I'm back from a visit to an integrator that builds goods-to-person warehouse systems. They write the fleet software and sell under their own name. From us they want a low-profile lifting AGV with a rotating top plate. It drives under a rack, lifts it, carries it to a picker and turns it. They need about 300 a year.

**Racks.** They weigh up to 600 kg and are 1.25 m square, with the centre of mass centred and up to 1 m over the floor when carried. The flat underside is 350 mm over the floor, and the legs leave a 1,150 mm square clear. The AGV must turn on the spot in there while the rack keeps its heading.

**Motion.**
- The lift stroke is 60 mm in at most 5 s, with the rack's feet at least 25 mm clear.
- A laden quarter turn of the plate takes at most 4 s.
- Travel is at least 1.4 m/s empty and 0.9 m/s laden.

**Floor.** Dry concrete, falling up to 2% and uneven by up to 10 mm. There are code labels on the floor and one under each rack's centre; the AGV must read both while carrying.

**Power.** Six hours between charges at 220 W average, on a 48 V system. Their docks touch the tail with two contacts 80 mm over the floor, 65 mm apart.

**Surroundings.** Indoors and dusty; packs sometimes leak or fall from the racks. People walk the service aisles, so ISO 3691-4 applies.

**Service.** Their own technicians must change a battery or a drive wheel on site with hand tools, and plug in a laptop without taking covers off. The goods lift to the mezzanine limits the AGV to 230 kg.

**Cost.** The aim is a works cost near €9,000, with no more than €80,000 for all tooling. Processes and suppliers are open.

---

The rack fixes the outside. The AGV must pass under 350 mm, then lift the rack at least 25 mm off the floor with a 60 mm stroke. So its top must lie between 315 and 350 mm when down. I set the pads at 327 mm, which leaves 23 mm on the way in and 37 mm under the rack's feet when up. Two drive wheels on the centre line let the body turn about its own middle. With a body of 960 × 760 mm and R250 corners, the corners sweep 1,030 mm over the bumpers, inside the 1,150 mm square.

**Grip without springs**

Laden, the AGV weighs about 800 kg. A 2% slope asks 157 N, rolling about as much again, and 0.5 m/s² another 400 N: some 710 N at the treads. Two 750 W servo gearmotors of 43 N m on 200 mm wheels give 2 × 43 / 0.1 = 860 N, at 150 rpm or 1.57 m/s.

The harder question is keeping those treads pressed down on an uneven floor. With rigid supports, a 10 mm dip leaves a drive wheel hanging. Sprung drive wheels fail differently. I want about 2,280 N on the pair when laden, and springs set to that would lift the empty robot, which weighs 1,960 N, off its casters.

So each drive wheel shares a rocker with a rear caster. The pivot is 200 mm behind the wheel and 140 mm ahead of the caster; two more casters stand 340 mm ahead of the centre. The rack then adds 5,886 × 340/540 × 140/340 / 2 = 760 N to each drive wheel, on top of about 390 N empty. Load makes its own grip. Three degrees of swing each way follows about 14 mm of bump under both wheels, and rubber buffers end it.

The arm is 15 mm S355 plate. Its tail reaches over the rear cross wall through an R20 throat. At 2,400 N on the caster in a stop, the neck sees about 55 MPa in bending. The caster stands 48 mm inboard, which adds about 45 MPa of shear. Together that is about 100 MPa against a yield of 355. The wheel runs on a hollow hub in two 6007 bearings, so the gearbox shaft only turns it.

The pivots are also the rear tipping line. For the rack alone, the front casters lift at 9.81 × 0.20 / 0.93 = 2.1 m/s². Parking brakes of 4 N m would give 2 × 4 × 20 / 0.1 = 1,600 N, or 2.0 m/s². That is too close for an off-centre rack, though the robot's own weight helps, so I chose 2.5 N m: 2 × 2.5 × 20 / 0.1 = 1,000 N, or 1.25 m/s². The rack on its pads, 294 mm apart the narrow way, tips at 9.81 × 0.147 / 0.613 = 2.35 m/s².

**Lifting round a line of sight**

The lift carries the rack, plate and carriage: about 654 kg, or 6.4 kN. A scissor is the obvious low lift. But with 400 mm arms folded to 60 mm it starts at 8.6° and needs 6.4 / tan 8.6° = 42 kN of push. It would also fill the centre, where one camera must see the floor label and another the rack's.

Three 20 × 5 screws on a 400 mm circle leave the centre open and carry 2.1 kN each. Trapezoidal screws would hold by themselves, but at 30% efficiency they take 6,400 × 0.005 / (2π × 0.3) = 17 N m, all that a 400 W gearmotor gives. Ball screws take 5.7 N m. One motor turns all three through a toothed belt. Three motors would take two more gearmotors and drives, and the cost aim rules them out. The price is that belt and motor brake alone hold the load. The brake gives 19.5 N m against the 4.6 N m that the load drives back, and the belt's working pull is only about 200 N, but there is no second brake. If the belt snaps, the rack drops, so each screw needs its own spring-applied brake, with room and cost to be worked out. These stand open during a stroke, so a sensor must close them when the belt goes.

Three 25 mm posts in bronze bushes take the side loads. Posts and screws must stay parallel, so their six seats are milled in one set-up after the chassis is welded.

On the carriage sits a slewing ring with 136 outer teeth and a 20-tooth pinion. The rack's inertia is 600 × (1.25² + 1.25²) / 12 = 156 kg m², so 1 rad/s² asks 156 N m. The gearmotor gives 46 × 6.8 = 313 N m. Nothing electrical turns with the plate, so there is no slip ring.

**Frame and skin for 300 a year**

The chassis is laser-cut S355, tabbed together and welded: a 10 mm base plate and 8 mm walls. A casting would need patterns, and every change for the integrator would need new ones. Eleven windows take about 7 kg out of the base plate. Most round steel pieces are turned from C45. The wheel cores are sand-cast iron with a moulded polyurethane tread.

An injection tool for a one-piece shell this size would swallow the tooling money. I vacuum-form it in ABS, with walls leaning 1° to leave the tool. Both fascias come off one forming tool, and one moulded recess insert serves all four corners. The hatch is printed in nylon and needs no tool.

Safety scanners look out through a slot at each end. Their plane is 196 mm high at the scanner and dips 1.2°, to 175 mm a metre out, which is under a lying person's 200 mm. The bumper edges have only 2 mm of stroke, so the scanners protect people and the edges guard the last 30 mm of docking. A 2 mm aluminium roof keeps drips off the front electronics.

Cables run in lidded ducts inside the side rails. The wheel motors' cords flex in a slanting span, and a slack loop at the right duct's rear mouth follows the carriage.

**Putting it together and taking it apart**

The rockers are built on the bench and pinned into the welded chassis. Lift screws, posts and belt follow, then cameras, carriage and slewing ring, electronics, battery, covers and top plate. The shell's 732 mm opening passes over the 724 mm plate, so the plate stays on for service. Four screws free the shell. The battery slides out rearward once rear fascia, tail bar and clamp are off. A wheel comes off sideways through a 220 mm arch in the rail, by six screws. The laptop socket is under the hatch in the nose.

**Against the brief**

- Payload 600 kg: met on paper; the fatigue of the arm's cut edge and of its caster mount's weld is to be worked out and tested.
- Passing under 350 mm, feet 25 mm clear, turning within 1,150 mm: met, with 327, 37 and 1,030 mm.
- Stroke 60 mm in 5 s: met; 4 s at 15 mm/s, plus short ramps.
- Quarter turn in 4 s: met at about 2.6 s.
- Speed: met, 1.57 m/s empty and 1 m/s laden.
- Centre of mass at 1 m: met. With rolling resistance, a stop on the parking brakes reaches (1,000 + 157) / 800 = 1.45 m/s², so the rack may lie 0.147 − 0.613 × 1.45 / 9.81 = 0.056 m off centre before it tips on its pads.
- 2% slope: climbing is met. A forward stop at 1.2 m/s² going down would need about 1,120 N from treads that then carry about 1,900 N, a friction of 0.59. Dust can take that away, so the laden ramp is set to 0.6 m/s²: 480 + 157 = 637 N, or about 0.34. The scanner fields are set for the longer stop, 1² / (2 × 0.6) = 0.83 m from 1 m/s. To be tested, dusty floor included.
- 10 mm unevenness: met for rolling, as the drive wheels keep their load, but with drive wheels and rear casters all in a 10 mm dip, the tail is only 5 mm off the floor behind it. The frame rests on four points, two pivots and two front casters, so a front caster can hang over a single dip. In a stop at 0.6 m/s² the other then carries 5,886 × 200/540 + 600 × 0.6 × 0.93/0.54 = 2,800 N of the rack, and with the robot's share more than its rated 300 kg, unless the frame twists enough. That twist must be worked out, or stronger front casters chosen; a laden stop there is to be tested.
- Six hours: 48 × 30 / 220 = 6.5 h with a new battery; missed with an aged one, as at 80% capacity it gives only 5.2 h. It needs 40 Ah, for 48 × 40 × 0.8 / 220 = 7.0 h, in a case no larger, as the rear casters, the scanner and the plate's skirt hem the bay in. Whether denser cells fit that case is to be checked; the aged run is still to be tested.
- Dock contacts: met, 80 mm high and 65 mm apart.
- Reading labels: to be tested.
- Leaks and dust: to be tested. The roof does not cover the 24 V converter, which stands right under the gap round the plate. Its cords come down on it from above and leave no room for a cover, so it is potted and has sealed plugs. The contactors at the rear have only terminal boots, so a 2 mm aluminium cover on each battery cheek keeps drips off them and the fuses.
- Fallen packs: missed for low ones, as the scanners look over them and the edges guard only docking. Each end needs a sensor for low obstacles, which isn't in the model yet.
- ISO 3691-4: missed as long as one brake and one belt hold the rack; the single lift brake must be joined by one on each screw. The rest is to be assessed, and the thin bumpers are the point to argue. Each corner has a stop button, as with three a person at the fourth would find none.
- 230 kg: met as drawn, at an estimated 200 kg. The screw brakes and the 40 Ah battery must share the 30 kg left, to be added up once they are chosen.
- Service with hand tools: met, though changing a battery or a wheel means taking the shell off. For the laptop only the clip-on hatch is lifted.
- Works cost and tooling: not costed; both must be added up, screw brakes included, before release. The formed covers, shared tools, laser-cut frame and single lift motor serve them.

The model that follows lacks the screw brakes with their belt sensor, the 40 Ah battery and the sensors for low obstacles. All three hold up its release.

design.py (build123d, millimetres) builds the pieces and their assembly, and ends with product, the parts list, where each made piece names the folder of its shop programs. Its other words: bodies: what moves as one, the first standing still; joins: how the copies of a body hold; joints: a tree, each at 0 in the pose drawn; stops: copies that meet at the end of a range; couples: gears, screws, belts and cables; rolls: how it runs on the floor; cables: drawn only; order: each copy with the way it comes from, and how far; show: about six seconds of the product at work; along: threaded on before the wire is fixed; carries: the load of its use; yearly: how many are made in a year; spec: the ratings, loads, sizes and flows of such a product; drives: what moves each axis; tools: tool points with their payload. Part 1 of 4:

FILE: design.py
"""Low-profile lifting AGV with a turntable: 600 kg payload, 60 mm lift. The nose points to -x."""

import functools
import math

from build123d import *


def polar(r, angle):
    return r * math.cos(math.radians(angle)), r * math.sin(math.radians(angle))


def circle_of(d, count, first=0):
    return [polar(d / 2, first + 360 * k / count) for k in range(count)]


def four(x, y):
    return [(-x, -y), (-x, y), (x, -y), (x, y)]


def about(centres, pattern):
    return [(x + u, y + v) for x, y in centres for u, v in pattern]


# ---------------------------------------------------------------- standard parts
PITCH = {3: 0.5, 4: 0.7, 5: 0.8, 6: 1, 8: 1.25, 12: 1.75}
CLEARANCE = {3: 3.4, 4: 4.5, 5: 5.5, 6: 6.6, 8: 9}
TAP_DRILL = {3: 2.5, 4: 3.3, 5: 4.2, 6: 5, 8: 6.8, 12: 10.2}
CAP_HEAD = {3: 5.5, 4: 7, 5: 8.5, 6: 10, 8: 13}  # ISO 4762
BUTTON_HEAD = {3: 5.7, 4: 7.6, 5: 9.5, 6: 10.5}  # ISO 7380
SUNK_HEAD = 2.24  # ISO 10642, times the thread
IDLER_THREAD, POST_THREAD, EDGE_THREAD, BUFFER_THREAD = (5, 14), (8, 16), (4, 10), (6, 12)  # blind threads and their depths
LEAD_IN = 0.5  # chamfer of bores and shaft ends
EDGE_BREAK = 0.4  # chamfer of cut edges that a hand meets
SLIP, PRESS, RUN, K5 = 0.04, 0.03, 0.05, 0.01  # a pilot's play, a press fit's interference, a journal's play, a bearing seat's oversize
PANEL_HOLE, PANEL_THREAD = 22.3, 22  # IEC 60947-5-1 mounting hole of buttons and sensors
BUSH_BORE, BUSH_D, BUSH_L, BUSH_FLANGE_D, BUSH_FLANGE = 25, 32, 25, 39, 3.5  # ISO 2795 flanged bush

# ---------------------------------------------------------------- skin
LENGTH, WIDTH, CORNER_R = 960, 760, 250
CORNER_X, CORNER_Y = LENGTH / 2 - CORNER_R, WIDTH / 2 - CORNER_R
FLOOR_GAP = 20
DRAFT = 1  # the walls lean in so that the shell leaves its hollow tool
SHELL_WALL, CREASE_R, KNEE_R = 3.5, 7.5, 12
RIM_R, RIM_Z = 366, 313
# The shoulder by azimuth from the nose: radius and height of the knee between deck and facet, height of the facet's outer edge.
SHOULDER = [(0, 462, 272, 257), (9, 467, 272, 257), (17, 478, 275, 259), (22, 479, 281, 262), (27, 465, 293, 264),
            (33, 450, 303, 266), (40, 435, 309, 266), (48, 417, 311, 266), (54, 406, 311, 271), (59, 397, 311, 283),
            (64, 390, 311, 294), (71, 381, 311, 302), (80, 373, 311, 303), (90, 369, 311, 303)]
BROW_Z, NOTCH_Z, ARCH_FOOT_X, ARCH_HEAD_X, ARCH_R = 244, 47, 298, 363, 65
HATCH_X, HATCH_L, HATCH_W, HATCH_GAP, HATCH_CORNER = -417, 72, 107, 0.6, 4.5
HATCH_Z, HATCH_SLOPE, HATCH_LAP = 282, 23, 6  # the frame's underside
HOOK_W, HOOK_T, HOOK_DROP, HOOK_BARB = 54, 3.6, 10, 0.7
NICK_W, NICK_DEEP = 14, 2  # a fingernail lifts the hatch here
WELL_X, WELL_Y, WELL_D, WELL_SLOPE = 430, 150, 18, 18.5
WELL_Z, WELL_H, WELL_FLOOR = 256, 24.8, 4
FASCIA_WALL, FASCIA_INSET, FASCIA_Z0, FASCIA_Z1, FASCIA_TAIL = 3, 5, 31, 249, 232
CEILING_T, CEILING_W = 2, 640
LIP_INSET, LIP_Z, LEDGE_X, LEDGE_Z, LEDGE_R = 1, 40, 444, 184, 5.5
LEDGE_SLOPE = 1.2  # the ledge falls toward the face so that it leaves the tool
SLOT_X, SLOT_INSET, SLOT_CORNER_R = 416, 9, 130
SLOT_CORNER = (SLOT_CORNER_R - SLOT_X, -CORNER_Y - math.sqrt((CORNER_R - SLOT_INSET - SLOT_CORNER_R) ** 2 - (SLOT_X - SLOT_CORNER_R - CORNER_X) ** 2))
RECESS_Y0, RECESS_Y1, RECESS_SLANT, RECESS_Z0, RECESS_Z1, RECESS_R = 210, 333, 9, 101, 171, 11
RECESS_ANGLE, RECESS_W, RECESS_BACK, RECESS_WALL, RECESS_BLEND = 37.5, 154, 216, 3, 1.5
RECESS_Z, RECESS_FLOOR_R = (RECESS_Z0 + RECESS_Z1) / 2, RECESS_WALL / 2
RECESS_HOLE_Y, RECESS_HOLE_UP = 30, 6  # two devices in each recess
# The eye seen square on: from its inner top corner down and round to the tip, and back over the top.
EYE_ANGLE, EYE_WALL, EYE_Z = 25, 3, 215
EYE_LOWER = [(-93, 7), (-86, -12), (-62, -23), (-24, -22), (22, -15), (58, -7)]
EYE_UPPER = [(42, 11), (13, 21), (-30, 22), (-65, 17)]
EYE_WINDOW_Y, EYE_WINDOW_L, EYE_WINDOW_H = 258, 112, 15
EYE_BOSSES, EYE_BOSS_D, EYE_PILOT, EYE_BOARD_N = (-38, 28), 6.4, 2.3, 114
BUMPER_PROUD, BUMPER_DEPTH, BUMPER_GAP = 1, 15, 134
SCANNER_X, SCANNER_NOTCH_R, BEZEL_R, BEZEL_H = -427, 30, 37, 3
BLOCK_L, BLOCK_W, BLOCK_H, BLOCK_HOLE, BOND = 17, 40, 30, 7.5, 0.1
COVER_PIN_D, COVER_PIN_L, BLOCK_BORE, BLOCK_MOUTH, FLANK_BLOCK_XS = 6, 24, 7, 12, (-205, 140)  # ISO 2338 pins that the covers slip onto
COVER_PIN_SEAT = COVER_PIN_D - 0.02  # reamed undersize, as only the press fit keeps a pin in its through hole
CLIP_X, CLIP_Y, CLIP_Z, CLIP_PAD, CLIP_W, CLIP_H, CLIP_BARB, CLIP_SLIT = 432, 85, 114, (3.4, 36, 20), 11.4, 3, 0.6, (16, 2)
BUTTONS = [(-95, 152), (95, 152)]  # y and z of the release and reset buttons in the rear face
CHARGE_W, CHARGE_H, CHARGE_SCREWS = 130, 40, [(430, -22), (430, 22)]

# ---------------------------------------------------------------- top plate
PLATE_D, PLATE_T, PLATE_Z, PLATE_TURN = 724, 15, 310, 48
PLATE_UNDER = PLATE_Z - PLATE_T
PLATE_SCREWS = circle_of(305, 8)
PLATE_JACKS = four(*polar(150, 23))
PLATE_EYES = four(345, 54)
CENTRE_D, CENTRE_T, CENTRE_SUNK, OPENING_D = 240, 3, 5, 106
CENTRE_SCREWS, CENTRE_STUDS = circle_of(220, 6, 11), circle_of(220, 2, 101)
PLATE_BORE, PLATE_PILOT, TUBE_H = 204, 2, 28
PANEL_IN, PANEL_OUT, PANEL_W, PANEL_T, PANEL_SCREW = 252, 355, 124, 2, (300, -54)
PANEL_PLACES = [(45, 1), (135, -1), (225, 1), (315, -1)]  # direction on the plate, and the side on which the pad lies
PAD_AT, PAD_D, PAD_TOP_D, PAD_BASE, PAD_H, PAD_SCREW, PAD_HOLE = (303, 95), 88, 48, 3, 12, 26, 12
SERVICE_AT, SERVICE_L, SERVICE_W = (303, 2), 66, 76  # opening under each panel
FLAG_X, FLAG_Y, FLAG_PITCH = -253, 33, 10
FLAG_L, FLAG_W, FLAG_T = 62, 20, 2
SKIRT_R, SKIRT_T, SKIRT_Z0, SKIRT_Z1, SKIRT_SCREW_Z, SKIRT_ARC = 358, 1.5, 248, 306, 301, 179.6
SKIRT_SCREWS, SKIRT_REBATE = [22.5 + 45 * k for k in range(8)], SKIRT_Z1 + 0.5 - PLATE_UNDER
GLASS_D, GLASS_T, GLASS_SEAT = 108, 3, 110

# ---------------------------------------------------------------- chassis
BASE_T, WALL_T, DECK_Z = 10, 8, 100
BASE_Z, DECK_TOP = FLOOR_GAP + BASE_T, DECK_Z + WALL_T
WALL_H = DECK_Z - BASE_Z
BASE_INSET, EAR_Y, EAR_X = BUMPER_DEPTH - BUMPER_PROUD, 375, 470.5
CROSS_X, RAIL_Y, INNER_WEB_Y, OUTER_WEB_Y, CHEEK_Y, PIVOT_WALL_Y, RIB_Y = 258, 354, 108, 290, 148, 248, 88
WEB_X, BAY_END, INNER_WEB_L, OUTER_WEB_L = CROSS_X + WALL_T / 2, CROSS_X - WALL_T / 2, 170, 84
TAB_L, TAB_H, TAB_PLAY, CROSS_TABS, RAIL_TABS, RIB_TABS, WEB_TAB, CHEEK_TAB = 30, 8, 0.4, (-325, -55, 55, 325), (-170, 170), (-210, 100), 50, 145
PIVOT_WALL_X0, PIVOT_WALL_TAB = 160, 200
RIB_H, RIB_DIP = 38, (38, 12)  # under 600 kg the ribs keep the lift's axes within 0.8 mrad of square; the dip clears the motor's pulley
WHEEL_ARCH_R, RAIL_TOP, RAIL_CROWN_X, RAIL_SHOULDER_X = 110, 240, 120, 190  # a wheel comes off sideways through its rail
RAIL_HORN = [(150, 180), (214, 216)]  # x, and height over the floor: it carries the cable grip
DECK_X0, DECK_X1, DECK_W, DECK_CHAMFER, DECK_WINDOW = 255, 440, 600, (83, 108), (338, 116, 170)
TAIL_X0, TAIL_W, TAIL_SCREW_X, TAIL_TAB_X, TAIL_TAB_L = 394, 364, 404, 423, 14
MIDDLE_WINDOW, GROMMET_T = 76, 2
CASTER_X, FRONT_CASTER_Y, REAR_CASTER_Y, CASTER_HOLE = 340, 200, 229, 146
CASTERS = four(CASTER_X, FRONT_CASTER_Y)[:2] + four(CASTER_X, REAR_CASTER_Y)[2:]
CASTER_SCREWS = four(30, 40)  # standard caster plate 100 x 85, holes 80 x 60
REAR_CASTER_TURN = 115  # the rear plates are turned so that no thread lies near the swing arm's weld
CASTER_PLATES = [Location((x, y, DECK_Z), (0, 0, turn)) for (x, y), turn in zip(CASTERS, (0, 0, -REAR_CASTER_TURN, REAR_CASTER_TURN))]
CASTER_D, CASTER_W, CASTER_GAP, CASTER_TRAIL, CASTER_PLATE = 75, 46, 2, 26, 5
CASTER_WHEELS = [(CASTER_TRAIL, side * (CASTER_W + CASTER_GAP) / 4) for side in (-1, 1)]
WHEEL_SLOT_L, WHEEL_SLOT_Y = 184, 266
# Windows lighten the base plate where it carries little: x0, x1, y0, y1. They lie on both sides, under the gearmotors, the pivots and the battery; the odd one is opposite the converter.
BASE_WINDOWS = [(-238, -108, 192, 256), (-92, 24, 148, 242), (108, 238, 268, 334), (172, 238, 156, 226), (282, 378, 15, 115)]
ODD_WINDOW, BASE_WINDOW_R, RAIL_WINDOW, SOUND_HOLE = (-238, -138, -336, -272), 15, (-182, 100), 36
DUCT_Z, DUCT_L, DUCT_W, DUCT_H, DUCT_SCREWS = 230, 350, 25, 50, (-100, 100)
DUCT_WALL, DUCT_BEAD, LID_T, LID_LEG = 1.5, 0.6, 1.2, 3.5
LANES, LANE_ROWS = [DUCT_H - 7 - 8.5 * k for k in range(5)], (-5.5, 5.5)  # where the cables lie in a duct: from the rail, and from its middle up
GRIP_L, GRIP_SCREWS, GRIP_HOLES = 12, (194, 206), [(7, 5), (4, 6), (4, 6), (4, 5), (4, 4)]

# ---------------------------------------------------------------- drive modules; along the axle, 0 is the arm's inner face
WHEEL_D, WHEEL_W, TRACK, TREAD, WHEEL_RIM, WHEEL_WEB, WHEEL_PAD = 200, 50, 640, 6, 7, 10, 2
AXLE_Z, ARM_Y, ARM_T = WHEEL_D / 2, 270, 15
WHEEL_AT = TRACK / 2 - ARM_Y
# Each swing arm is a rocker with a drive wheel ahead of its pivot and a rear caster behind it. A drive wheel carries 390 N empty and 1140 N laden,
# and a caster 1600 N at rest and 2400 N in a stop. The pivot is the rear tipping line: with 600 kg at 1 m over the floor the front casters stay down to 2.6 m/s2,
# where the brakes give 1.25 and the treads skid by 2.5. The swing follows 15 mm of bump or dip, and ends with the tail 5 mm off the floor.
PIVOT_X, PIVOT_Z, SWING, PIVOT_PLAY = 200, 70, 3, 0.1
THRUST_D, THRUST_T, PIVOT_SHIM = 35, 2, 2  # DIN 988; the shims are picked at assembly, 0 to 4 thick, to suit the welded gap
GEARBOX_PILOT, GEARBOX_SCREWS, AXLE_D, AXLE_KEY = 80, circle_of(100, 4, 45), 22, (6, 2.8)  # DIN 6885 key 6 x 6
HUB_BEARING = (35, 62, 14)  # 6007
HUB_START, HUB_SPACER, HUB_SHOULDER, HUB_FLANGE_D, HUB_FLANGE, HUB_PILOT = 13, 8, 7, 80, 8, 40
HUB_END = HUB_START + 2 * HUB_BEARING[2] + HUB_SPACER
HUB_FACE = HUB_END + HUB_SHOULDER + HUB_FLANGE
HUB_BORE_CLIP, HUB_SHAFT_CLIP, SCREW_CLIP = (65, 2), (33, 1.5), (37, 1.5)  # DIN 472 and DIN 471: groove, thickness
CLIP_PLAY = 0.15
WHEEL_SCREWS = circle_of(62, 6)
HOUSING_FLANGE_D, HOUSING_FLANGE, HOUSING_D, HOUSING_SPIGOT = 118, 8, 76, 7
PIVOT_WALL_FACE, RAIL_FACE = PIVOT_WALL_Y + WALL_T / 2 - ARM_Y, RAIL_Y - WALL_T / 2 - ARM_Y
PIVOT_IN, PIVOT_OUT = PIVOT_WALL_FACE + PIVOT_SHIM + THRUST_T + PIVOT_PLAY + BUSH_FLANGE, RAIL_FACE - THRUST_T - PIVOT_PLAY - BUSH_FLANGE
PIN_AT, PIN_L, PIN_HEAD_D, PIN_HEAD, PIN_SCREW_R = RAIL_FACE + WALL_T, 116, 50, 5, 18.5
BUFFER_D, BUFFER_H, BUFFER_STUD, NOSE_BUFFER_X, TAIL_BUFFER = 30, 15, (6, 10), -115, (320, 322)
NOSE_GAP, TAIL_GAP = ((abs(x - PIVOT_X) + BUFFER_D / 2) * math.tan(math.radians(SWING)) for x in (NOSE_BUFFER_X, TAIL_BUFFER[0]))
NOSE_Z, BUFFER_POST_H, BUFFER_SPIGOT = round(BASE_Z + BUFFER_H + NOSE_GAP, 1), round(WALL_H - BUFFER_H - TAIL_GAP), (16, 8)
MOUNT_T, MOUNT_OUTLINE = 10, [(272, 254), (312, 168), (405, 211), (369, 288), (338, 316), (338, 338), (300, 338), (272, 297)]
MOUNT_TOP = DECK_Z + MOUNT_T
THROAT_X, THROAT_R, ARM_CORNER_R = 240, 20, 4  # the arm's tail reaches over the cross wall, and the caster's load bends it at this throat
ARM_OUTLINE = [(-140, NOSE_Z), (-95, NOSE_Z), (-55, 50), (130, 50), (172, 38), (228, 38), (THROAT_X, 52), (THROAT_X, MOUNT_TOP),  # x, and height over the floor
               (335, MOUNT_TOP), (335, 122), (262, 156), (130, 132), (55, 150), (-55, 150), (-140, 85)]

# ---------------------------------------------------------------- lift
STROKE, OVERTRAVEL, LIFT_BUFFER, LEAD = 60, 2, 3, 5
SPOT_FACE = 1.5  # the seats of screw housings and post feet, milled after welding
SCREWS = circle_of(400, 3, 180)
SCREW_D, SCREW_TOP, SCREW_BEARING, SCREW_KEY = 20, 272, (15, 35, 11), (5, 2.3)  # 7202; DIN 6885 key 5 x 5
SCREW_SEAT = 12
PULLEY_Z = BASE_Z + SCREW_SEAT + 2 * SCREW_BEARING[2]
BLOCK_FLANGE_D, BLOCK_BODY_D, BLOCK_TOP, FLANGE_T, BLOCK_SCREWS = 96, 50, 38, 10, circle_of(78, 4, 45)
PULLEY_TEETH, BELT_PITCH, PULLEY_HUB, PULLEY_FLANGE, PULLEY_FACE, BELT_W, BELT_T = 36, 5, 8, 1.5, 22, 20, 1.7
PULLEY_R = round(PULLEY_TEETH * BELT_PITCH / math.tau - 0.57, 2)
PULLEY_H = PULLEY_HUB + 2 * PULLEY_FLANGE + PULLEY_FACE
BELT_Z = PULLEY_Z + PULLEY_HUB + PULLEY_FLANGE + PULLEY_FACE / 2
NUT_D, NUT_L, NUT_FLANGE_D, NUT_SCREWS = 36, 51, 58, [polar(23.5, a) for a in (-45, 0, 45, 135, 180, 225)]  # DIN 69051 nut 20 x 5
POSTS, POST_D, FOOT_FLANGE_D, FOOT_D, FOOT_H, FOOT_SCREWS = [(-150, -140), (-150, 140), (205, 0)], 25, 72, 38, 78, circle_of(55, 4, 45)
CARRIAGE_Z, CARRIAGE_T = 200, 15
CARRIAGE_TOP = CARRIAGE_Z + CARRIAGE_T
CARRIAGE_NOSE = -238
CARRIAGE_FLANK = [(CARRIAGE_NOSE, 90), (-190, 108), (-186, 178), (-122, 178), (-90, 136), (-40, 136), (76, 210)]  # drawn in between nuts and guides
CARRIAGE_OUTLINE = [(x, -y) for x, y in CARRIAGE_FLANK] + [(138, -210), (138, -42), (240, -42), (240, 106), (132, 210)] + CARRIAGE_FLANK[::-1]
SLEEVE_D, SLEEVE_FLANGE_D, SLEEVE_SCREWS = 42, 68, circle_of(54, 4, 45)
SLEEVE_Z = BASE_Z + FOOT_H + LIFT_BUFFER + OVERTRAVEL + BUSH_FLANGE
POST_TOP = CARRIAGE_TOP + BUSH_FLANGE + STROKE + OVERTRAVEL + LIFT_BUFFER
STOP_D, STOP_T, CAP_WASHER_D, CAP_WASHER_T = 36, 6, 22, 4
POST_Z = BASE_Z + STOP_T + 0.5
LIFT_MOTOR, STAND_Z = (175, -90), 104
PILLARS, PILLAR_D = [(216, -131), (216, -51), (125, -108)], 16
SERVO_PILOT, SERVO_D, SERVO_SCREWS = 40, 62, circle_of(52, 4, 45)  # face of a size 60 planetary gearbox
LIFT_STAGE, TURN_STAGE = 40, 60
IDLER, IDLER_D, IDLER_BORE, IDLER_W, SLIDE_L, SLIDE_W, SLIDE_SLOT, SLIDE_NOSE = (140, -26), 40, 12, 24, 76, 48, 16, 14
SLIDE_SCREWS = [(-43, -12), (-43, 12)]
IDLER_POST_D, JACK_X, JACK_Z, JACK_L, JACK_LUG = 25, 164, 58, 25, (34, 38)  # a jack screw with a lock nut sets the belt and keeps it tight
LIMIT_Y, LIMIT_BAR_W, LIMIT_SCREWS, SENSOR_D, SENSOR_GAP = -66, 30, (52, 82), 12, 2
LIMIT_SENSORS = (CARRIAGE_Z, CARRIAGE_TOP + STROKE)  # each switches as an edge of the carriage reaches its axis

# ---------------------------------------------------------------- turntable drive
MODULE, RING_TEETH, PINION_TEETH, BACKLASH = 2.5, 136, 20, 0.15
RING_Z, RING_H, RING_STEP, RING_FACE, RING_BORE, RACE_D, RING_PILOT = 255, 35, 5, 25, 200, 270, 326
RING_SCREWS, RING_SINK = circle_of(230, 12, 15), 9
SUPPORT_D, SUPPORT_BORE, SUPPORT_SPIGOT = 254, 188, 4
PINION_ANGLE = 26
PINION = polar(MODULE * (RING_TEETH + PINION_TEETH) / 2, PINION_ANGLE)
PINION_Z, PINION_W, PINION_BORE, PINION_SHIM = 259, 27, 17, 2
PINION_BEARING = (PINION_BORE, 40, 12)  # 6203: it takes the tooth force, 1900 N rated, off the gearbox
KEY_L, KEY_DEEP = 22, 3  # DIN 6885 key 5 x 5, and its seat in the shaft
PINION_TURN = PINION_ANGLE + 180 + 180 / PINION_TEETH - (PLATE_TURN - PINION_ANGLE) * RING_TEETH / PINION_TEETH
CUP_H, CUP_D, CUP_BORE, CUP_FLANGE_D, CUP_WALL, CUP_SCREWS = 42, 76, 66, 104, 8, circle_of(90, 4, 45 + PINION_ANGLE)
CUP_ROOF, CUP_PILOT, CUP_SPIGOT, CUP_SINK_D = 16, 72, 4, 9  # its pilot in the carriage fixes the centre distance
HOME_SENSOR = (-204, 62)

# ---------------------------------------------------------------- cameras and electrics
SHEET_T, BRIDGE_Z, BRIDGE_LEG, BRIDGE_FOOT, BRIDGE_W, BRIDGE_SCREWS = 3, 150, 100, 132, 56, four(16, 121)
CAMERA_SCREWS, CAMERA_FLANGE, CAMERA_HEAD_D, CAMERA_FACE, FILTER_THREAD = four(12, 42), 5, 64, 58, 4
WINDOW_D, WINDOW_H, WINDOW_BORE, WINDOW_SCREWS = 140, 8, 100, circle_of(125, 4, 45)
BRACKET_T, BRACKET_W, BRACKET_NECK, BRACKET_FEET, FASCIA_SCREW_Z = 4, 56, 24, [(-429, -19), (-429, 19)], 232
# A scanner looks out at 196 over the floor and dips with the ledge, to 175 a metre ahead: under the 200 of a person who lies there (ISO 3691-4).
SCANNER_Z, SCANNER_SIZE, SCANNER_BODY, SCANNER_WINDOW = 117, 60, 51, (71, 87)
CRADLE_X, CRADLE_Z, CRADLE_W, CRADLE_PITCH, CRADLE_TRAVEL = -420, 135, 44, 28, 6  # the bracket's slots set height, dip and roll
SCANNER_FEET = [(CRADLE_X, -16), (CRADLE_X, 16)]
SCANNER_SCREWS = [(CRADLE_X - SCANNER_X + x, y, CRADLE_Z - SCANNER_Z) for x, y in four(CRADLE_PITCH / 2, SCANNER_SIZE / 2)]
TRAY_X, TRAY_L, TRAY_W, TRAY_T, TRAY_SCREWS = -324, 136, 490, 5, four(36, 233)
TRAY_TOP = DECK_TOP + TRAY_T
ROOF_T, ROOF_PILLAR, ROOF_EDGE, DATA_SOCKET = 2, 125, [(-256, 250), (-378, 250), (-404, 185), (-412, 45)], (-397, 27)
ROOF_Z = TRAY_TOP + ROOF_PILLAR
DRIVES_Y, UNIT_SCREW_X, UNIT_FOOT = (-200, -160, 160, 200), 61, 4
COMPUTER_SCREWS = four(UNIT_SCREW_X, 30)
BOARD_Y, BOARD_L, BOARD_W, BOARD_T, BOARD_SCREWS, STANDOFF_L, STANDOFF_D = 96, 120, 80, 1.6, four(55, 35), 12, 4.2
LIGHT_L, LIGHT_W = 80, 22
BAY_X, BAY_SCREWS, SAFETY_Y, SPEAKER_Y, SPEAKER_SCREWS = DECK_WINDOW[0], [(-48, 0), (48, 0)], -35, 50, [(-34, 0), (34, 0)]
CONVERTER, CONVERTER_H, CONVERTER_SCREWS = (-178, 320), 80, [(-64, 0), (64, 0)]
BATTERY_L, BATTERY_W, BATTERY_H = 128, 280, 210
BATTERY_GAP, BAY_PAD = CHEEK_Y - (WALL_T + BATTERY_W) / 2, (60, 18, 6)  # foam pads in a gap of 4 take up the welded bay's scatter
BATTERY_X, BAY_PAD_ZS = WEB_X + BATTERY_GAP + BATTERY_L / 2, (75, 132, 228)
BATTERY_SOCKET, BATTERY_SOCKET_Y, BATTERY_SOCKET_Z = (20, 30, 40), 120, 208
FOAM_T, FOAM_SQUEEZED, FOAM_L, FOAM_W, FOAM_Y = 3, 2, 60, 18, 90
CLAMP_X, CLAMP_W, CLAMP_T, CLAMP_Z = 379, 24, 4, BASE_Z + BATTERY_H + FOAM_SQUEEZED
CHEEK_WINDOW = (326, 88, 84, 66)  # x, height over the floor, length, height
FUSE_XS, FUSE_Z, FUSE_SCREWS = (296, 358), 216, [(-25, 0), (25, 0)]
CONTACTOR_XS, CONTACTOR_Z, CONTACTOR_SCREWS = (320, 364), 168, [(0, -25), (0, 25)]
DRIP_X, DRIP_L, DRIP_W, DRIP_Z, DRIP_TOP, DRIP_SCREWS, DRIP_SCREW_Z = 326, 124, 66, 229.7, 241.5, (-44, 44), 237.5  # it lies just over the fuses, and its flange ends under the battery clamp
BUS, BUS_H, BUS_SCREWS = (-304, 272), 30, [(-36, 0), (36, 0)]
BUS_TERMINALS = [[(11 * way - 22, y, 8, 12) for y in (-11, 11)] for way in range(5)]  # plus and minus for drives 1 to 4, and for the feed
ANTENNA_Y, ANTENNA_Z = 85, 215
FUSE_H, FUSE_PITCH = 16, 12
DRIVE_H, COMPUTER_H, BAY_H, CONTACTOR_H, CONTACTOR_STUD, STUD_H, SOCKET_H, PLUG_H = 56, 52, 40, 52, 10, 9, 8, 20
DRIVE_SOCKETS = {"supply": (-41, 0, 26, 22), "motor": (-15, 0, 20, 12), "encoder": (9, 0, 20, 12), "control": (38, 0, 26, 14)}  # x, y, length, width
COMPUTER_SOCKETS = [(x, y, 14, 16) for x in (-44, 44) for y in (-32, 0, 32)]
SAFETY_SOCKETS, CONVERTER_SOCKETS = [(x, y, 26, 9) for x, y in four(18, 24)], [(-44, y, 24, 14) for y in (-11, 11)]
STATES, INPUTS = ("LIFT_DOWN", "LIFT_UP", "RUN"), ("HOME", "NEAR_LEFT", "NEAR_RIGHT")  # the motion board's 24 V inputs: from the safety controller, and from sensors
INPUT_XS, OUTLETS = {name: 14 * k - 43 for k, name in enumerate(STATES + INPUTS)}, ("COMPUTER", "BRAKES", "SAFETY", "SENSORS")
MOTION_PLUGS = {"24 V in": (-42, 32, 180), "CAN to the drives": (52, 3, 90), "CAN to the computer": (52, 18, 90), "speaker": (52, -16, 90), "safety link": (-33, -32, 0),  # x, y, turn
                "charge contactor": (41, -32, 0), "left eye": (24, 32, 0), "right eye": (34, 32, 0), **{name: (INPUT_XS[name], -32, 0) for name in INPUTS}}
POWER_PLUGS = {"24 V in": (-41, 31, 180), **{name: (16 * k - 22, 31, 180) for k, name in enumerate(OUTLETS)}}
LIGHT_PLUG, BEND = (1, -6.5, 0), 3.3  # a cable's bends, times its diameter


# ================================================================ shapes that many pieces share
LOW = (Align.CENTER, Align.CENTER, Align.MIN)
HIGH = (Align.CENTER, Align.CENTER, Align.MAX)


def half_section(z, outside, inside=(), edge=LEAD_IN):
    """Half the section of a round piece from z up; outside and inside are steps of (diameter, length). Free edges are chamfered."""
    sides = []
    for steps in (outside, inside or [(0, sum(length for _, length in outside))]):
        side, at = [], z
        for d, length in steps:
            side += [Vector(d / 2, at), Vector(d / 2, at + length)]
            at += length
        sides.append(side)
    corners, points = sides[0] + sides[1][::-1], []
    for before, here, after in zip(corners[-1:] + corners, corners, corners[1:] + corners[:1]):
        come, go = here - before, after - here
        if here.X > 0 and come.cross(go).Z > 0 and min(come.length, go.length) > 3.2 * edge > 0:
            points += [here - come.normalized() * edge, here + go.normalized() * edge]
        else:
            points.append(here)
    with BuildSketch(Plane.XZ) as section:
        Polygon(*points, align=None)
    return section.sketch


def rounded(points, radius, plane=Plane.XY):
    with BuildSketch(plane) as outline:
        Polygon(*points, align=None)
        fillet(outline.vertices(), radius)
    return outline.sketch


def band(path, thickness):
    """The edge view of a bent sheet whose middle runs along path (x, z); the inside radius is one thickness."""
    path, sides, bends = [Vector(*p) for p in path], ([], []), []
    ways = [(b - a).normalized() for a, b in zip(path, path[1:])]
    for point, come, go in zip(path, ways[:1] + ways, ways + ways[-1:]):
        shift = Vector(-come.Y - go.Y, come.X + go.X) * (thickness / 2 / (1 + come.dot(go)))
        sides[0].append(point + shift)
        sides[1].append(point - shift)
        if turn := round(come.cross(go).Z):
            bends += [(point + shift * turn, thickness), (point - shift * turn, 2 * thickness)]
    with BuildSketch(Plane.XZ) as edge_view:
        Polygon(*sides[1], *sides[0][::-1], align=None)
        for corner, radius in bends:
            fillet(edge_view.vertices().sort_by_distance(corner)[0], radius)
    return edge_view.sketch


def holes(points, d, plane=Plane.XY, reach=60):
    """Through holes square to a plane."""
    with Locations(plane), Locations(*points):
        Cylinder(d / 2, 2 * reach, mode=Mode.SUBTRACT)


def seats(points, d, z0, z1):
    """Bored through holes with a lead-in at both mouths."""
    with BuildSketch(Plane.XZ, mode=Mode.PRIVATE) as section:
        Polygon((0, z0), (d / 2 + LEAD_IN, z0), (d / 2, z0 + LEAD_IN), (d / 2, z1 - LEAD_IN), (d / 2 + LEAD_IN, z1), (0, z1), align=None)
    cutter = Solid.revolve(section.sketch.face(), 360, Axis.Z)
    with Locations(*points):
        add(cutter, mode=Mode.SUBTRACT)


def sunk_holes(points, thread, plane):
    with Locations(plane), Locations(*points):
        CounterSinkHole(CLEARANCE[thread] / 2, SUNK_HEAD * thread / 2, counter_sink_angle=90)


def eased_holes(points, d, z, turn=(0, 0, 0)):
    """Through holes whose mouths at height z are countersunk to break the edge; turned over for an underside."""
    with Locations(*[Location((x, y, z), turn) for x, y in points]):
        CounterSinkHole(d / 2, d / 2 + EDGE_BREAK, counter_sink_angle=90)


def drilled_depth(thread, depth):
    return depth + 3 * PITCH[thread]


def blind_threads(points, thread, depth, plane):
    """Tapped holes that go into a plane, with the tap drill's run-out and point."""
    core, deep = TAP_DRILL[thread] / 2, drilled_depth(thread, depth)
    with Locations(plane), Locations(*points):
        Cylinder(thread / 2, depth, align=HIGH, mode=Mode.SUBTRACT)
        Cylinder(core, deep, align=HIGH, mode=Mode.SUBTRACT)
        with Locations((0, 0, -deep)):
            Cone(0, core, core * math.tan(math.radians(31)), align=HIGH, mode=Mode.SUBTRACT)


def keyway(bore, key, z0, z1, mode=Mode.SUBTRACT):
    """A keyway along +x, or with Mode.ADD the key that fills it. DIN 6885, h9 in JS9: both flanks bear, and the key's back is clear."""
    width, deep = key if mode == Mode.SUBTRACT else (key[0], key[1] - 0.3)
    with Locations((0, 0, z0)):
        Box(bore / 2 + deep, width, z1 - z0, align=(Align.MIN, Align.CENTER, Align.MIN), mode=mode)


def gear_outline(teeth):
    """Involute teeth of 20 degrees, with a tooth on +x."""
    pitch = MODULE * teeth / 2
    base, tip, root = pitch * math.cos(math.radians(20)), pitch + MODULE, pitch - 1.25 * MODULE
    involute = lambda r: math.tan(a := math.acos(min(base / r, 1))) - a
    half = lambda r: math.degrees((math.pi * MODULE / 2 - BACKLASH / 2) / (2 * pitch) + involute(pitch) - involute(r))
    foot, step = max(base, root), 360 / teeth
    toe = half(foot) + (math.degrees(0.4 * MODULE / root) if foot > root else 0)
    with BuildLine() as tooth:
        for side in (-1, 1):
            ThreePointArc(*(polar(r, side * half(r)) for r in (foot, (foot + tip) / 2, tip)))
            if foot > root:
                ThreePointArc(polar(foot, side * half(foot)), polar(root + 0.14 * MODULE, side * (0.62 * half(foot) + 0.38 * toe)), polar(root, side * toe))
        Line(polar(tip, -half(tip)), polar(tip, half(tip)))
        Line(polar(root, toe), polar(root, step - toe))
    rim = Face(Wire([edge.rotate(Axis.Z, step * k) for k in range(teeth) for edge in tooth.edges()]))
    return rim if rim.normal_at().Z > 0 else -rim


# ================================================================ skin
def lean(z):
    return (z - FLOOR_GAP) * math.tan(math.radians(DRAFT))


def plan(inset, z=0):
    """The body's outline from above, drawn in by inset."""
    with BuildSketch(Plane.XY.offset(z)) as outline:
        RectangleRounded(LENGTH - 2 * inset, WIDTH - 2 * inset, CORNER_R - inset)
    return outline.sketch


def plan_radius(azimuth, inset):
    (x, y), r = map(abs, polar(1, azimuth)), CORNER_R - inset
    if (CORNER_X + r) * y <= CORNER_Y * x:
        return (CORNER_X + r) / x
    if (CORNER_Y + r) * x <= CORNER_X * y:
        return (CORNER_Y + r) / y
    along = CORNER_X * x + CORNER_Y * y
    return along + math.sqrt(along ** 2 - CORNER_X ** 2 - CORNER_Y ** 2 + r ** 2)


def drum(inset, z0, top, edge=0):
    """The leaning wall all round up to the plane top, as a solid."""
    with BuildPart() as part:
        extrude(plan(inset + lean(z0), z0), RIM_Z + 30, taper=DRAFT)
        split(bisect_by=top, keep=Keep.BOTTOM)
        if edge:
            fillet(part.faces().sort_by(Axis.Z)[-1].edges(), edge)
    return part.part


@functools.cache
def crown(wall):
    """All that lies under the deck and its facets, or a wall's thickness under them."""
    half = SHOULDER + [(180 - a, *row) for a, *row in SHOULDER[-2::-1]]
    rows = half + [(360 - a, *row) for a, *row in half[-2:0:-1]]
    past, profiles = 6, []
    for azimuth, knee_r, knee_z, edge_z in rows:
        edge_r = plan_radius(azimuth, lean(edge_z))
        deck, facet = math.atan2(RIM_Z - knee_z, knee_r - RIM_R), math.atan2(knee_z - edge_z, edge_r - knee_r)
        knee, under = (deck + facet) / 2, wall / math.cos((facet - deck) / 2)
        profile = [(LENGTH * 0.6, 0),
                   (edge_r + past * math.cos(facet) - wall * math.sin(facet), edge_z - past * math.sin(facet) - wall * math.cos(facet)),
                   (knee_r - under * math.sin(knee), knee_z - under * math.cos(knee)),
                   (RIM_R - past - wall * math.sin(deck), RIM_Z + past * math.tan(deck) - wall * math.cos(deck)),
                   (RIM_R - 5 * past, RIM_Z + past - wall)]
        profiles.append([(*polar(r, azimuth), z) for r, z in profile])
    azimuths = [row[0] for row in rows] + [360]
    solid = Solid.make_loft([Wire(Edge.make_spline(list(ring), periodic=True, parameters=azimuths)) for ring in zip(*profiles)], ruled=True)
    return solid.fillet(KNEE_R - wall, [solid.edges().sort_by(SortBy.LENGTH)[-3]])


@functools.cache
def hull(wall, z0):
    """The shell as a solid: its outside, or with wall the room in it."""
    with BuildPart() as part:
        add(drum(wall, z0, Plane.XY.offset(RIM_Z + 20)))
        add(crown(wall), mode=Mode.INTERSECT)
        sides = [f for f in part.faces() if f.geom_type in (GeomType.PLANE, GeomType.CONE) and f.bounding_box().size.Z > 100]
        fillet([e for f in sides for e in f.edges() if e.bounding_box().min.Z > BROW_Z], CREASE_R - wall)
        Box(LENGTH, WIDTH, 4 * RIM_Z, align=(Align.MAX, Align.MIN, Align.CENTER), mode=Mode.INTERSECT)
        mirror(about=Plane.XZ)
        mirror(about=Plane.YZ)
    return part.part


def arch():
    """What the shell leaves open at its rear end, seen from the side (x, z)."""
    with BuildSketch() as opening:
        Polygon((CORNER_X, 0), (LENGTH, 0), (LENGTH, BROW_Z), (ARCH_HEAD_X, BROW_Z), (ARCH_FOOT_X, NOTCH_Z), (CORNER_X, NOTCH_Z), align=None)
        fillet(opening.vertices().sort_by_distance((ARCH_HEAD_X, BROW_Z, 0))[0], ARCH_R)
        fillet(opening.vertices().sort_by_distance((CORNER_X, NOTCH_Z, 0))[0], 4.5)  # the cutter's radius
    return opening.sketch


def hatch_outline(margin=0, z=0):
    with BuildSketch(Plane.XY.offset(z)) as outline, Locations((HATCH_X, 0)):
        RectangleRounded(HATCH_L + 2 * margin, HATCH_W + 2 * margin, max(HATCH_CORNER + margin, 2))
    return outline.sketch


def make_shell():
    with BuildPart() as shell:
        add(hull(0, FLOOR_GAP))
        add(hull(SHELL_WALL, FLOOR_GAP - 10), mode=Mode.SUBTRACT)
        with BuildSketch(Plane.XZ):
            add(arch())
            mirror(about=Plane.YZ)
        extrude(amount=WIDTH, both=True, mode=Mode.SUBTRACT)
        with BuildSketch(Plane.XY.offset(BROW_Z)):
            Circle(RIM_R)
            add(hatch_outline())
            with Locations(*four(WELL_X, WELL_Y)):
                Circle(WELL_D / 2)
        extrude(amount=RIM_Z, mode=Mode.SUBTRACT)
    return shell.part


HATCH_SEAT = Plane((HATCH_X, 0, HATCH_Z)).rotated((0, -HATCH_SLOPE, 0))
HOOK_SEAT = HATCH_SEAT.offset(-HOOK_DROP)


def hatch_nick(deep):
    with BuildSketch(Plane.XY.offset(BROW_Z)) as nick, Locations((HATCH_X + HATCH_L / 2, 0)):
        Rectangle(deep, NICK_W, align=(Align.MAX, Align.CENTER))
    return nick.sketch


def make_hatch():
    """Lies flush in the nose over the data socket and clips under its frame; about 20 N at the nick lifts it off."""
    inner, barb = HATCH_W / 2 - HATCH_LAP - 0.3, HATCH_W / 2 - HATCH_LAP + HOOK_BARB
    with BuildPart() as lid:
        extrude(hatch_outline(-HATCH_GAP, BROW_Z), RIM_Z - BROW_Z)
        add(crown(SHELL_WALL), mode=Mode.SUBTRACT)
        extrude(hatch_nick(HATCH_GAP + NICK_DEEP), RIM_Z, mode=Mode.SUBTRACT)
    with BuildPart() as hatch:
        for side in (-1, 1):  # hooks
            with BuildSketch(Plane(HOOK_SEAT.origin, (0, side, 0), HOOK_SEAT.x_dir * side)):
                Polygon((inner - HOOK_T, 30), (inner - HOOK_T, -5), (inner - 0.4, -5), (barb, -1.5), (barb, -0.8), (inner, 0.2), (inner, 30), align=None)
            extrude(amount=HOOK_W, both=True)
        with Locations((HATCH_X, 0)):
            Box(HOOK_W, HATCH_W, 4 * RIM_Z, mode=Mode.INTERSECT)
        add(lid.part)
        add(crown(0), mode=Mode.INTERSECT)
    return hatch.part


def make_hatch_frame():
    with BuildPart() as frame:
        extrude(hatch_outline(HATCH_LAP, BROW_Z), RIM_Z - BROW_Z)
        split(bisect_by=HATCH_SEAT)
        with BuildSketch(HOOK_SEAT), GridLocations(1, HATCH_W - 2 * HATCH_LAP, 1, 2):
            Rectangle(HOOK_W - 6, 6)
        extrude(amount=HOOK_DROP + 1)
        extrude(hatch_outline(-HATCH_LAP, BROW_Z), RIM_Z - BROW_Z, mode=Mode.SUBTRACT)
        extrude(hatch_nick(HATCH_LAP + 1), RIM_Z, mode=Mode.SUBTRACT)
        add(crown(SHELL_WALL + 0.05), mode=Mode.INTERSECT)
    return frame.part


WELL_TOP = Plane((0, 0, WELL_H)).rotated((0, -WELL_SLOPE, 0))


def make_screw_well():
    """Bonded under the deck; the deck rises toward +x."""
    with BuildPart() as well:
        Cone(WELL_D / 2 + 2, WELL_D / 2 + 3.5, 2 * WELL_H, align=LOW)
        with Locations((0, 0, WELL_FLOOR)):
            Cone(WELL_D / 2 - 0.5, WELL_D / 2 + 0.7, 2 * WELL_H, align=LOW, mode=Mode.SUBTRACT)
        holes([(0, 0)], CLEARANCE[5])
        split(bisect_by=WELL_TOP, keep=Keep.BOTTOM)
    return well.part


def slot_plan(wall, z=0):
    """The back wall of the scanner slot from above."""
    with BuildSketch(Plane.XY.offset(z)) as outline:
        add(plan(SLOT_INSET + wall))
        Rectangle(2 * (SLOT_X - wall), 2 * WIDTH, mode=Mode.INTERSECT)
        fillet([v for v in outline.vertices() if abs(v.X) > SLOT_X - wall - 1], SLOT_CORNER_R - wall)
    return outline.sketch


LEDGE = Plane((-LEDGE_X, 0, LEDGE_Z)).rotated((0, -LEDGE_SLOPE, 0))


@functools.cache
def fascia_form(wall, past=0):
    """A solid whose front end is a fascia's outside, or with wall the room in it."""
    with BuildPart() as part:
        add(drum(FASCIA_INSET + wall, FASCIA_Z0 - past, LEDGE.offset(-wall), LEDGE_R - wall))
        add(drum(LIP_INSET + wall, FASCIA_Z0 - past, Plane.XY.offset(LIP_Z - wall), LEDGE_R - wall))
        extrude(slot_plan(wall, RECESS_Z1), FASCIA_Z1 + past - RECESS_Z1)
    return part.part


def recess_windows():
    """Seen from the front (y, z)."""
    with BuildSketch() as windows:
        add(rounded([(RECESS_Y0, RECESS_Z0), (RECESS_Y1, RECESS_Z0), (RECESS_Y1 - RECESS_SLANT, RECESS_Z1), (RECESS_Y0, RECESS_Z1)], RECESS_R))
        mirror(about=Plane.YZ)
    return windows.sketch


def eye_windows():
    with BuildSketch() as windows, Locations((-EYE_WINDOW_Y, EYE_Z), (EYE_WINDOW_Y, EYE_Z)):
        SlotOverall(EYE_WINDOW_L, EYE_WINDOW_H)
    return windows.sketch


def charge_window():
    with BuildSketch() as window, Locations((0, DECK_Z - CHARGE_H / 2)):
        RectangleRounded(CHARGE_W + 4, CHARGE_H + 4, 5)
    return window.sketch


def scanner_notch(radius, z=0):
    with BuildSketch(Plane.XY.offset(z)) as notch, Locations((SCANNER_X + 30, 0)):
        SlotCenterToCenter(60, 2 * radius)
    return notch.sketch


@functools.cache
def fascia_blank():
    with BuildPart() as blank:
        add(fascia_form(0))
        add(fascia_form(FASCIA_WALL, 5), mode=Mode.SUBTRACT)
        split(bisect_by=Plane.YZ.offset(-FASCIA_TAIL), keep=Keep.BOTTOM)
        extrude(Plane.YZ * recess_windows(), LENGTH, dir=(-1, 0, 0), mode=Mode.SUBTRACT)
        fillet([edge for face in blank.faces() for rim in face.inner_wires() if face.normal_at().X < 0 for edge in rim.edges()], RECESS_BLEND)
        extrude(scanner_notch(SCANNER_NOTCH_R, RECESS_Z1), FASCIA_Z1, mode=Mode.SUBTRACT)
        holes([(-WELL_Y, FASCIA_SCREW_Z), (WELL_Y, FASCIA_SCREW_Z)], CLEARANCE[5], Plane.YZ.offset(-SLOT_X))
    return blank.part


def make_front_fascia():
    with BuildPart() as fascia:
        add(fascia_blank())
        extrude(Plane.YZ * eye_windows(), LENGTH, dir=(-1, 0, 0), mode=Mode.SUBTRACT)
    return fascia.part


def make_rear_fascia():
    """Formed on the front fascia's tool."""
    with BuildPart() as fascia:
        add(fascia_blank())
        extrude(Plane.YZ * charge_window(), LENGTH, dir=(-1, 0, 0), mode=Mode.SUBTRACT)
        holes(BUTTONS, PANEL_HOLE, Plane.YZ.offset(-LENGTH / 2), 20)
    return fascia.part


def make_slot_ceiling():
    """Bonded on a fascia's top edge, it shuts the gap behind the brow."""
    with BuildPart() as ceiling:
        with BuildSketch():
            add(plan(lean(FASCIA_Z1) + SHELL_WALL + 2))
            add(slot_plan(FASCIA_WALL), mode=Mode.SUBTRACT)
            with Locations((FASCIA_WALL - SLOT_X, -WELL_Y), (FASCIA_WALL - SLOT_X, WELL_Y)):
                Rectangle(2 * FASCIA_WALL, BRACKET_NECK + 4, mode=Mode.SUBTRACT)
            Rectangle(LENGTH, CEILING_W, align=(Align.MAX, Align.CENTER), mode=Mode.INTERSECT)
        extrude(amount=CEILING_T)
    return ceiling.part


def make_scanner_bezel():
    with BuildPart() as bezel:
        extrude(scanner_notch(BEZEL_R), BEZEL_H)
        fillet(bezel.edges().group_by(Axis.Z)[-1], 2)
        extrude(scanner_notch(SCANNER_NOTCH_R), BEZEL_H, taper=-DRAFT, mode=Mode.SUBTRACT)
        split(bisect_by=Plane((-SLOT_X - 2, 0, 0)).rotated((0, 90 - DRAFT, 0)), keep=Keep.BOTTOM)
    return bezel.part


def corner_skin():
    """All that lies inside a fascia's corner, about that corner's centre at the height of the recess."""
    skin, height = CORNER_R - FASCIA_INSET - FASCIA_WALL - BOND, RECESS_Z1 - RECESS_Z0
    return Cone(skin - lean(RECESS_Z - height), skin - lean(RECESS_Z + height), 2 * height, rotation=(0, 0, 180), mode=Mode.PRIVATE)


def recess_box(wall):
    with BuildPart() as box:
        with BuildSketch(Plane.YZ.offset(RECESS_BACK - wall)):
            RectangleRounded(RECESS_W + 2 * wall, RECESS_Z1 - RECESS_Z0 + 1 + 2 * wall, RECESS_R + wall)
        extrude(amount=CORNER_R - RECESS_BACK + 20, taper=-1.5)
        fillet(box.faces().sort_by(Axis.X)[0].edges(), RECESS_FLOOR_R + wall)
    return box.part


def make_recess_insert():
    """It faces +x; one piece serves all four corners."""
    with BuildPart() as insert:
        add(recess_box(RECESS_WALL))
        add(recess_box(0), mode=Mode.SUBTRACT)
        add(corner_skin(), mode=Mode.INTERSECT)
        holes([(-RECESS_HOLE_Y, RECESS_HOLE_UP), (RECESS_HOLE_Y, RECESS_HOLE_UP)], PANEL_HOLE, Plane.YZ.offset(RECESS_BACK))
    return insert.part


def eye_place(side):
    """The frame of the left (-1) or right (1) eye: z runs out through it, y up."""
    out = polar(1, 180 - side * EYE_ANGLE)
    return Plane((SLOT_CORNER[0], -side * SLOT_CORNER[1], EYE_Z), (-out[1], out[0], 0), (*out, 0)).location


def eye_wall(proud):
    """All that lies behind the slot's back wall, or so far proud of it, in the left eye's frame."""
    with BuildPart() as wall:
        with BuildSketch(Plane.XZ), Locations(Location((0, 0), 180 + EYE_ANGLE)), Locations((200, 0)):
            SlotCenterToCenter(400, 2 * (SLOT_CORNER_R + proud))
        extrude(amount=70, both=True)
    return wall.part


def eye_outline(z, draft):
    lower, upper = ([(x * (1 - draft / 80), y * (1 - draft / 22)) for x, y in side] for side in (EYE_LOWER, EYE_UPPER))
    with BuildSketch(Plane.XY.offset(z)) as outline:
        with BuildLine():
            Spline(*lower)
            Spline(lower[-1], *upper, lower[0])
        make_face()
    return outline.sketch

def make_left_eye():
    with BuildPart() as lens:
        loft([eye_outline(EYE_BOARD_N - 30, -1), eye_outline(EYE_BOARD_N + 30, 1)], ruled=True)
        add(eye_wall(BOND), mode=Mode.SUBTRACT)
    with BuildPart() as eye:
        with Locations(*[(x, 0, EYE_BOARD_N) for x in EYE_BOSSES]):  # bosses for the light board
            Cone(EYE_BOSS_D / 2, EYE_BOSS_D / 2 + 0.35, 20, align=LOW)
            Cone(EYE_PILOT / 2 + 0.1, EYE_PILOT / 2 - 0.15, 20, align=LOW, mode=Mode.SUBTRACT)
        add(lens.part)
        add(eye_wall(BOND + EYE_WALL), mode=Mode.INTERSECT)
    return eye.part


def make_right_eye():
    with BuildPart() as eye:
        add(make_left_eye())
        mirror(about=Plane.YZ, mode=Mode.REPLACE)
    return eye.part


def make_bumper():
    """A quarter of the switching edge, about its middle plane."""
    with BuildPart() as bumper:
        extrude(plan(-BUMPER_PROUD, -BASE_T / 2), BASE_T)
        fillet(bumper.edges().filter_by(Axis.Z, reverse=True), 2.5)
        extrude(plan(BASE_INSET, -BASE_T), 2 * BASE_T, mode=Mode.SUBTRACT)
        with Locations((CORNER_X + 1, BUMPER_GAP / 2)):
            Box(LENGTH, WIDTH, 2 * BASE_T, align=(Align.MIN, Align.MIN, Align.CENTER), mode=Mode.INTERSECT)
    return bumper.part


def make_cover_block():
    """Bonded inside the shell, on +x; it drops over a pin of the base plate."""
    slope = BLOCK_H * math.tan(math.radians(DRAFT))
    with BuildPart() as block:
        with BuildSketch(Plane.XZ):
            Polygon((-BLOCK_HOLE, 0), (BLOCK_L - BLOCK_HOLE, 0), (BLOCK_L - BLOCK_HOLE - slope, BLOCK_H), (-BLOCK_HOLE, BLOCK_H), align=None)
        extrude(amount=BLOCK_W / 2, both=True)
        with Locations(Plane.YX):
            CounterSinkHole(BLOCK_BORE / 2, BLOCK_MOUTH / 2, counter_sink_angle=90)
    return block.part


def make_cover_clip():
    """Bonded inside a fascia, on +x; its fork snaps onto a pin with about 35 N."""
    (pad_t, pad_w, pad_h), throat = CLIP_PAD, COVER_PIN_D / 2 - CLIP_BARB
    skin = LENGTH / 2 - FASCIA_INSET - FASCIA_WALL - BOND - CLIP_X - lean(CLIP_Z)
    with BuildPart() as clip:
        with BuildSketch(), Locations((skin - pad_t / 2, 0)):
            Rectangle(pad_t, pad_w)
        extrude(amount=pad_h, taper=DRAFT)
        with BuildSketch():
            Polygon((-7, -CLIP_W / 2), (skin - 1, -CLIP_W / 2), (skin - 1, CLIP_W / 2), (-7, CLIP_W / 2), align=None)
            Circle(COVER_PIN_D / 2 + 0.15, mode=Mode.SUBTRACT)
            Polygon((0, -throat), (0, throat), (-3, throat), (-7, throat + 2), (-7, -throat - 2), (-3, -throat), align=None, mode=Mode.SUBTRACT)
            SlotCenterPoint((CLIP_SLIT[0] / 2, 0), (0, 0), CLIP_SLIT[1], mode=Mode.SUBTRACT)
        extrude(amount=CLIP_H)
    return clip.part


BLOCK_REACH = lean(BASE_Z) + BOND + BLOCK_L - BLOCK_HOLE
FLANK_BLOCKS = [(x, side * (WIDTH / 2 - SHELL_WALL - BLOCK_REACH)) for x in FLANK_BLOCK_XS for side in (-1, 1)]
CLIP_PINS = [(CLIP_X, -CLIP_Y), (CLIP_X, CLIP_Y)]
BRACKET_X = -SLOT_X + FASCIA_WALL + BRACKET_T / 2
BRACKET_PATH = [(-DECK_X1, DECK_TOP + BRACKET_T / 2), (BRACKET_X, DECK_TOP + BRACKET_T / 2), (BRACKET_X, WELL_Z - BRACKET_T / 2), (-WELL_X - 12, WELL_Z - BRACKET_T / 2)]


def make_cover_bracket():
    """Carries a fascia and a screw well."""
    with BuildPart() as bracket:
        extrude(band(BRACKET_PATH, BRACKET_T), BRACKET_W / 2, both=True)
        with BuildSketch(Plane.YZ):
            Polygon((BRACKET_W / 2, DECK_TOP + 30), (BRACKET_W / 2, WELL_Z), (BRACKET_NECK / 2, WELL_Z), (BRACKET_NECK / 2, LEDGE_Z), align=None)
            mirror(about=Plane.YZ)
        extrude(amount=-LENGTH, mode=Mode.SUBTRACT)
        holes(BRACKET_FEET, CLEARANCE[5], Plane.XY.offset(DECK_TOP))
        holes([(-WELL_X, 0)], 4, Plane.XY.offset(WELL_Z))
        holes([(0, FASCIA_SCREW_Z)], 4, Plane.YZ.offset(BRACKET_X))
    return bracket.part


# ================================================================ top plate
def on_panel(point, angle, side):
    """Where a point of a panel lies on the plate."""
    return tuple(Vector(point[0], side * point[1]).rotate(Axis.Z, angle))[:2]


PAD_SCREWS = [PAD_AT, (PAD_AT[0], PAD_AT[1] - PAD_SCREW)]
PANEL_HOLES = [on_panel(p, *place) for place in PANEL_PLACES for p in (*PAD_SCREWS, PANEL_SCREW)]
FLAG_SCREWS = [(FLAG_X, y + step * FLAG_PITCH / 2) for y in (-FLAG_Y, FLAG_Y) for step in (-1, 1)]


def service_openings():
    with BuildSketch() as openings, Locations(*[Location(on_panel(SERVICE_AT, *place), place[0]) for place in PANEL_PLACES]):
        RectangleRounded(SERVICE_L, SERVICE_W, 12)
    return openings.sketch


def make_top_plate():
    """Its underside is z = 0."""
    with BuildPart() as plate:
        seat = CENTRE_SUNK + CENTRE_T
        revolve(half_section(0, [(2 * SKIRT_R, SKIRT_REBATE), (PLATE_D, PLATE_T - SKIRT_REBATE)],
                             [(RING_PILOT, PLATE_PILOT), (PLATE_BORE, PLATE_T - PLATE_PILOT - seat), (CENTRE_D + 1, seat)], edge=EDGE_BREAK), Axis.Z)
        extrude(service_openings(), PLATE_T, mode=Mode.SUBTRACT)
        chamfer([edge for face in plate.faces().filter_by(Plane.XY) for rim in face.inner_wires() if len(rim.edges()) > 1 for edge in rim.edges()], EDGE_BREAK)
        sunk_holes(PLATE_SCREWS, 8, Plane.XY.offset(PLATE_T))
        eased_holes(PLATE_JACKS + PLATE_EYES, 8, PLATE_T)
        eased_holes(PANEL_HOLES, 6, PLATE_T)
        eased_holes(CENTRE_SCREWS + CENTRE_STUDS, 5, PLATE_T - seat)
        eased_holes(FLAG_SCREWS, 4, PLATE_T)
        for angle in SKIRT_SCREWS:
            blind_threads([(0, 0)], *EDGE_THREAD, Plane((*polar(SKIRT_R, angle), SKIRT_SCREW_Z - PLATE_UNDER), z_dir=polar(1, angle)))
    return plate.part


def make_skirt_half():
    with BuildPart() as skirt:
        with BuildSketch(Plane.XZ.rotated((0, 0, -SKIRT_ARC / 2))), Locations((SKIRT_R, 0)):
            Rectangle(SKIRT_T, SKIRT_Z1 - SKIRT_Z0, align=Align.MIN)
        revolve(revolution_arc=SKIRT_ARC)
        for angle in SKIRT_SCREWS[:4]:
            holes([(0, 0)], CLEARANCE[5], Plane((*polar(SKIRT_R, angle - 90), SKIRT_SCREW_Z - SKIRT_Z0), z_dir=polar(1, angle - 90)), 5)
    return skirt.part


def make_panel():
    """Covers a service opening; its lobe lies under the pad."""
    with BuildPart() as panel:
        with BuildSketch(Plane.XY.offset(-PANEL_T / 2)) as outline:
            with Locations((PANEL_IN, 0)):
                Rectangle(PANEL_OUT - PANEL_IN, PANEL_W, align=(Align.MIN, Align.CENTER))
            fillet(outline.vertices(), 2)
            with Locations(PAD_AT):
                Circle(PAD_D / 2 - 1)
        extrude(amount=PANEL_T)
        holes([*PAD_SCREWS, PANEL_SCREW], CLEARANCE[6])
    return panel.part


def make_pad_base():
    with BuildPart() as base:
        Cylinder(PAD_D / 2, PAD_BASE, align=LOW)
        holes([(0, 0), (PAD_SCREW, 0)], CLEARANCE[6])
    return base.part


def make_pad():
    with BuildPart() as pad:
        with BuildSketch(Plane.XZ) as section:
            Polygon((0, 0), (PAD_D / 2 - 2, 0), (PAD_D / 2 - 2.1, 1), (PAD_TOP_D / 2, PAD_H), (0, PAD_H), align=None)
            fillet(section.vertices().sort_by_distance((PAD_TOP_D / 2, PAD_H, 0))[0], 4)
        revolve(Rotation(0, 0, 180) * section.sketch)
        with Locations((0, 0, -1), (PAD_SCREW, 0, -1)):
            Cone(PAD_HOLE / 2, PAD_HOLE / 2 + 0.25, PAD_H + 2, align=LOW, mode=Mode.SUBTRACT)
    return pad.part


def make_centre_ring():
    with BuildPart() as ring:
        Cylinder(CENTRE_D / 2, CENTRE_T, align=LOW)
        holes([(0, 0)], OPENING_D + 0.3)
        holes(CENTRE_SCREWS + CENTRE_STUDS, CLEARANCE[5])
    return ring.part


def make_lens_tube():
    """Shades the upward camera and holds its glass; the shoulder under the centre ring is z = 0."""
    with BuildPart() as tube:
        revolve(half_section(-TUBE_H, [(GLASS_SEAT + 6, TUBE_H), (OPENING_D, CENTRE_T)], [(GLASS_SEAT, GLASS_T + 1), (OPENING_D - 4, TUBE_H + CENTRE_T - GLASS_T - 1)]), Axis.Z)
    return tube.part


def make_home_flag():
    with BuildPart() as flag:
        with BuildSketch(), Locations((FLAG_L / 2 - 8, 0)):
            RectangleRounded(FLAG_L, FLAG_W, 3)
        extrude(amount=FLAG_T)
        holes([(0, -FLAG_PITCH / 2), (0, FLAG_PITCH / 2)], CLEARANCE[4])
    return flag.part


# ================================================================ chassis
BUFFERS, BUFFER_POSTS = ([(x, -y), (x, y)] for x, y in ((NOSE_BUFFER_X, ARM_Y + ARM_T / 2), TAIL_BUFFER))
BAY_HOLES = about([(-BAY_X, SAFETY_Y)], BAY_SCREWS) + about([(-BAY_X, SPEAKER_Y)], SPEAKER_SCREWS) + about([CONVERTER], CONVERTER_SCREWS)
EARTH_STUD = (-225, 128)
BASE_THREADS = {8: about(SCREWS, BLOCK_SCREWS) + about(POSTS, FOOT_SCREWS) + PILLARS + about([IDLER], SLIDE_SCREWS),
                BUFFER_STUD[0]: BUFFERS, 5: BRIDGE_SCREWS + WINDOW_SCREWS + [EARTH_STUD], 4: BAY_HOLES}
LIFT_SEATS = {BLOCK_FLANGE_D: SCREWS, FOOT_FLANGE_D: POSTS}
BRACKET_HOLES = about([(0, -WELL_Y), (0, WELL_Y)], BRACKET_FEET)
TAIL_SCREWS, CLAMP_SCREWS = ([(x, -CHEEK_Y), (x, CHEEK_Y)] for x in (TAIL_SCREW_X, CLAMP_X))
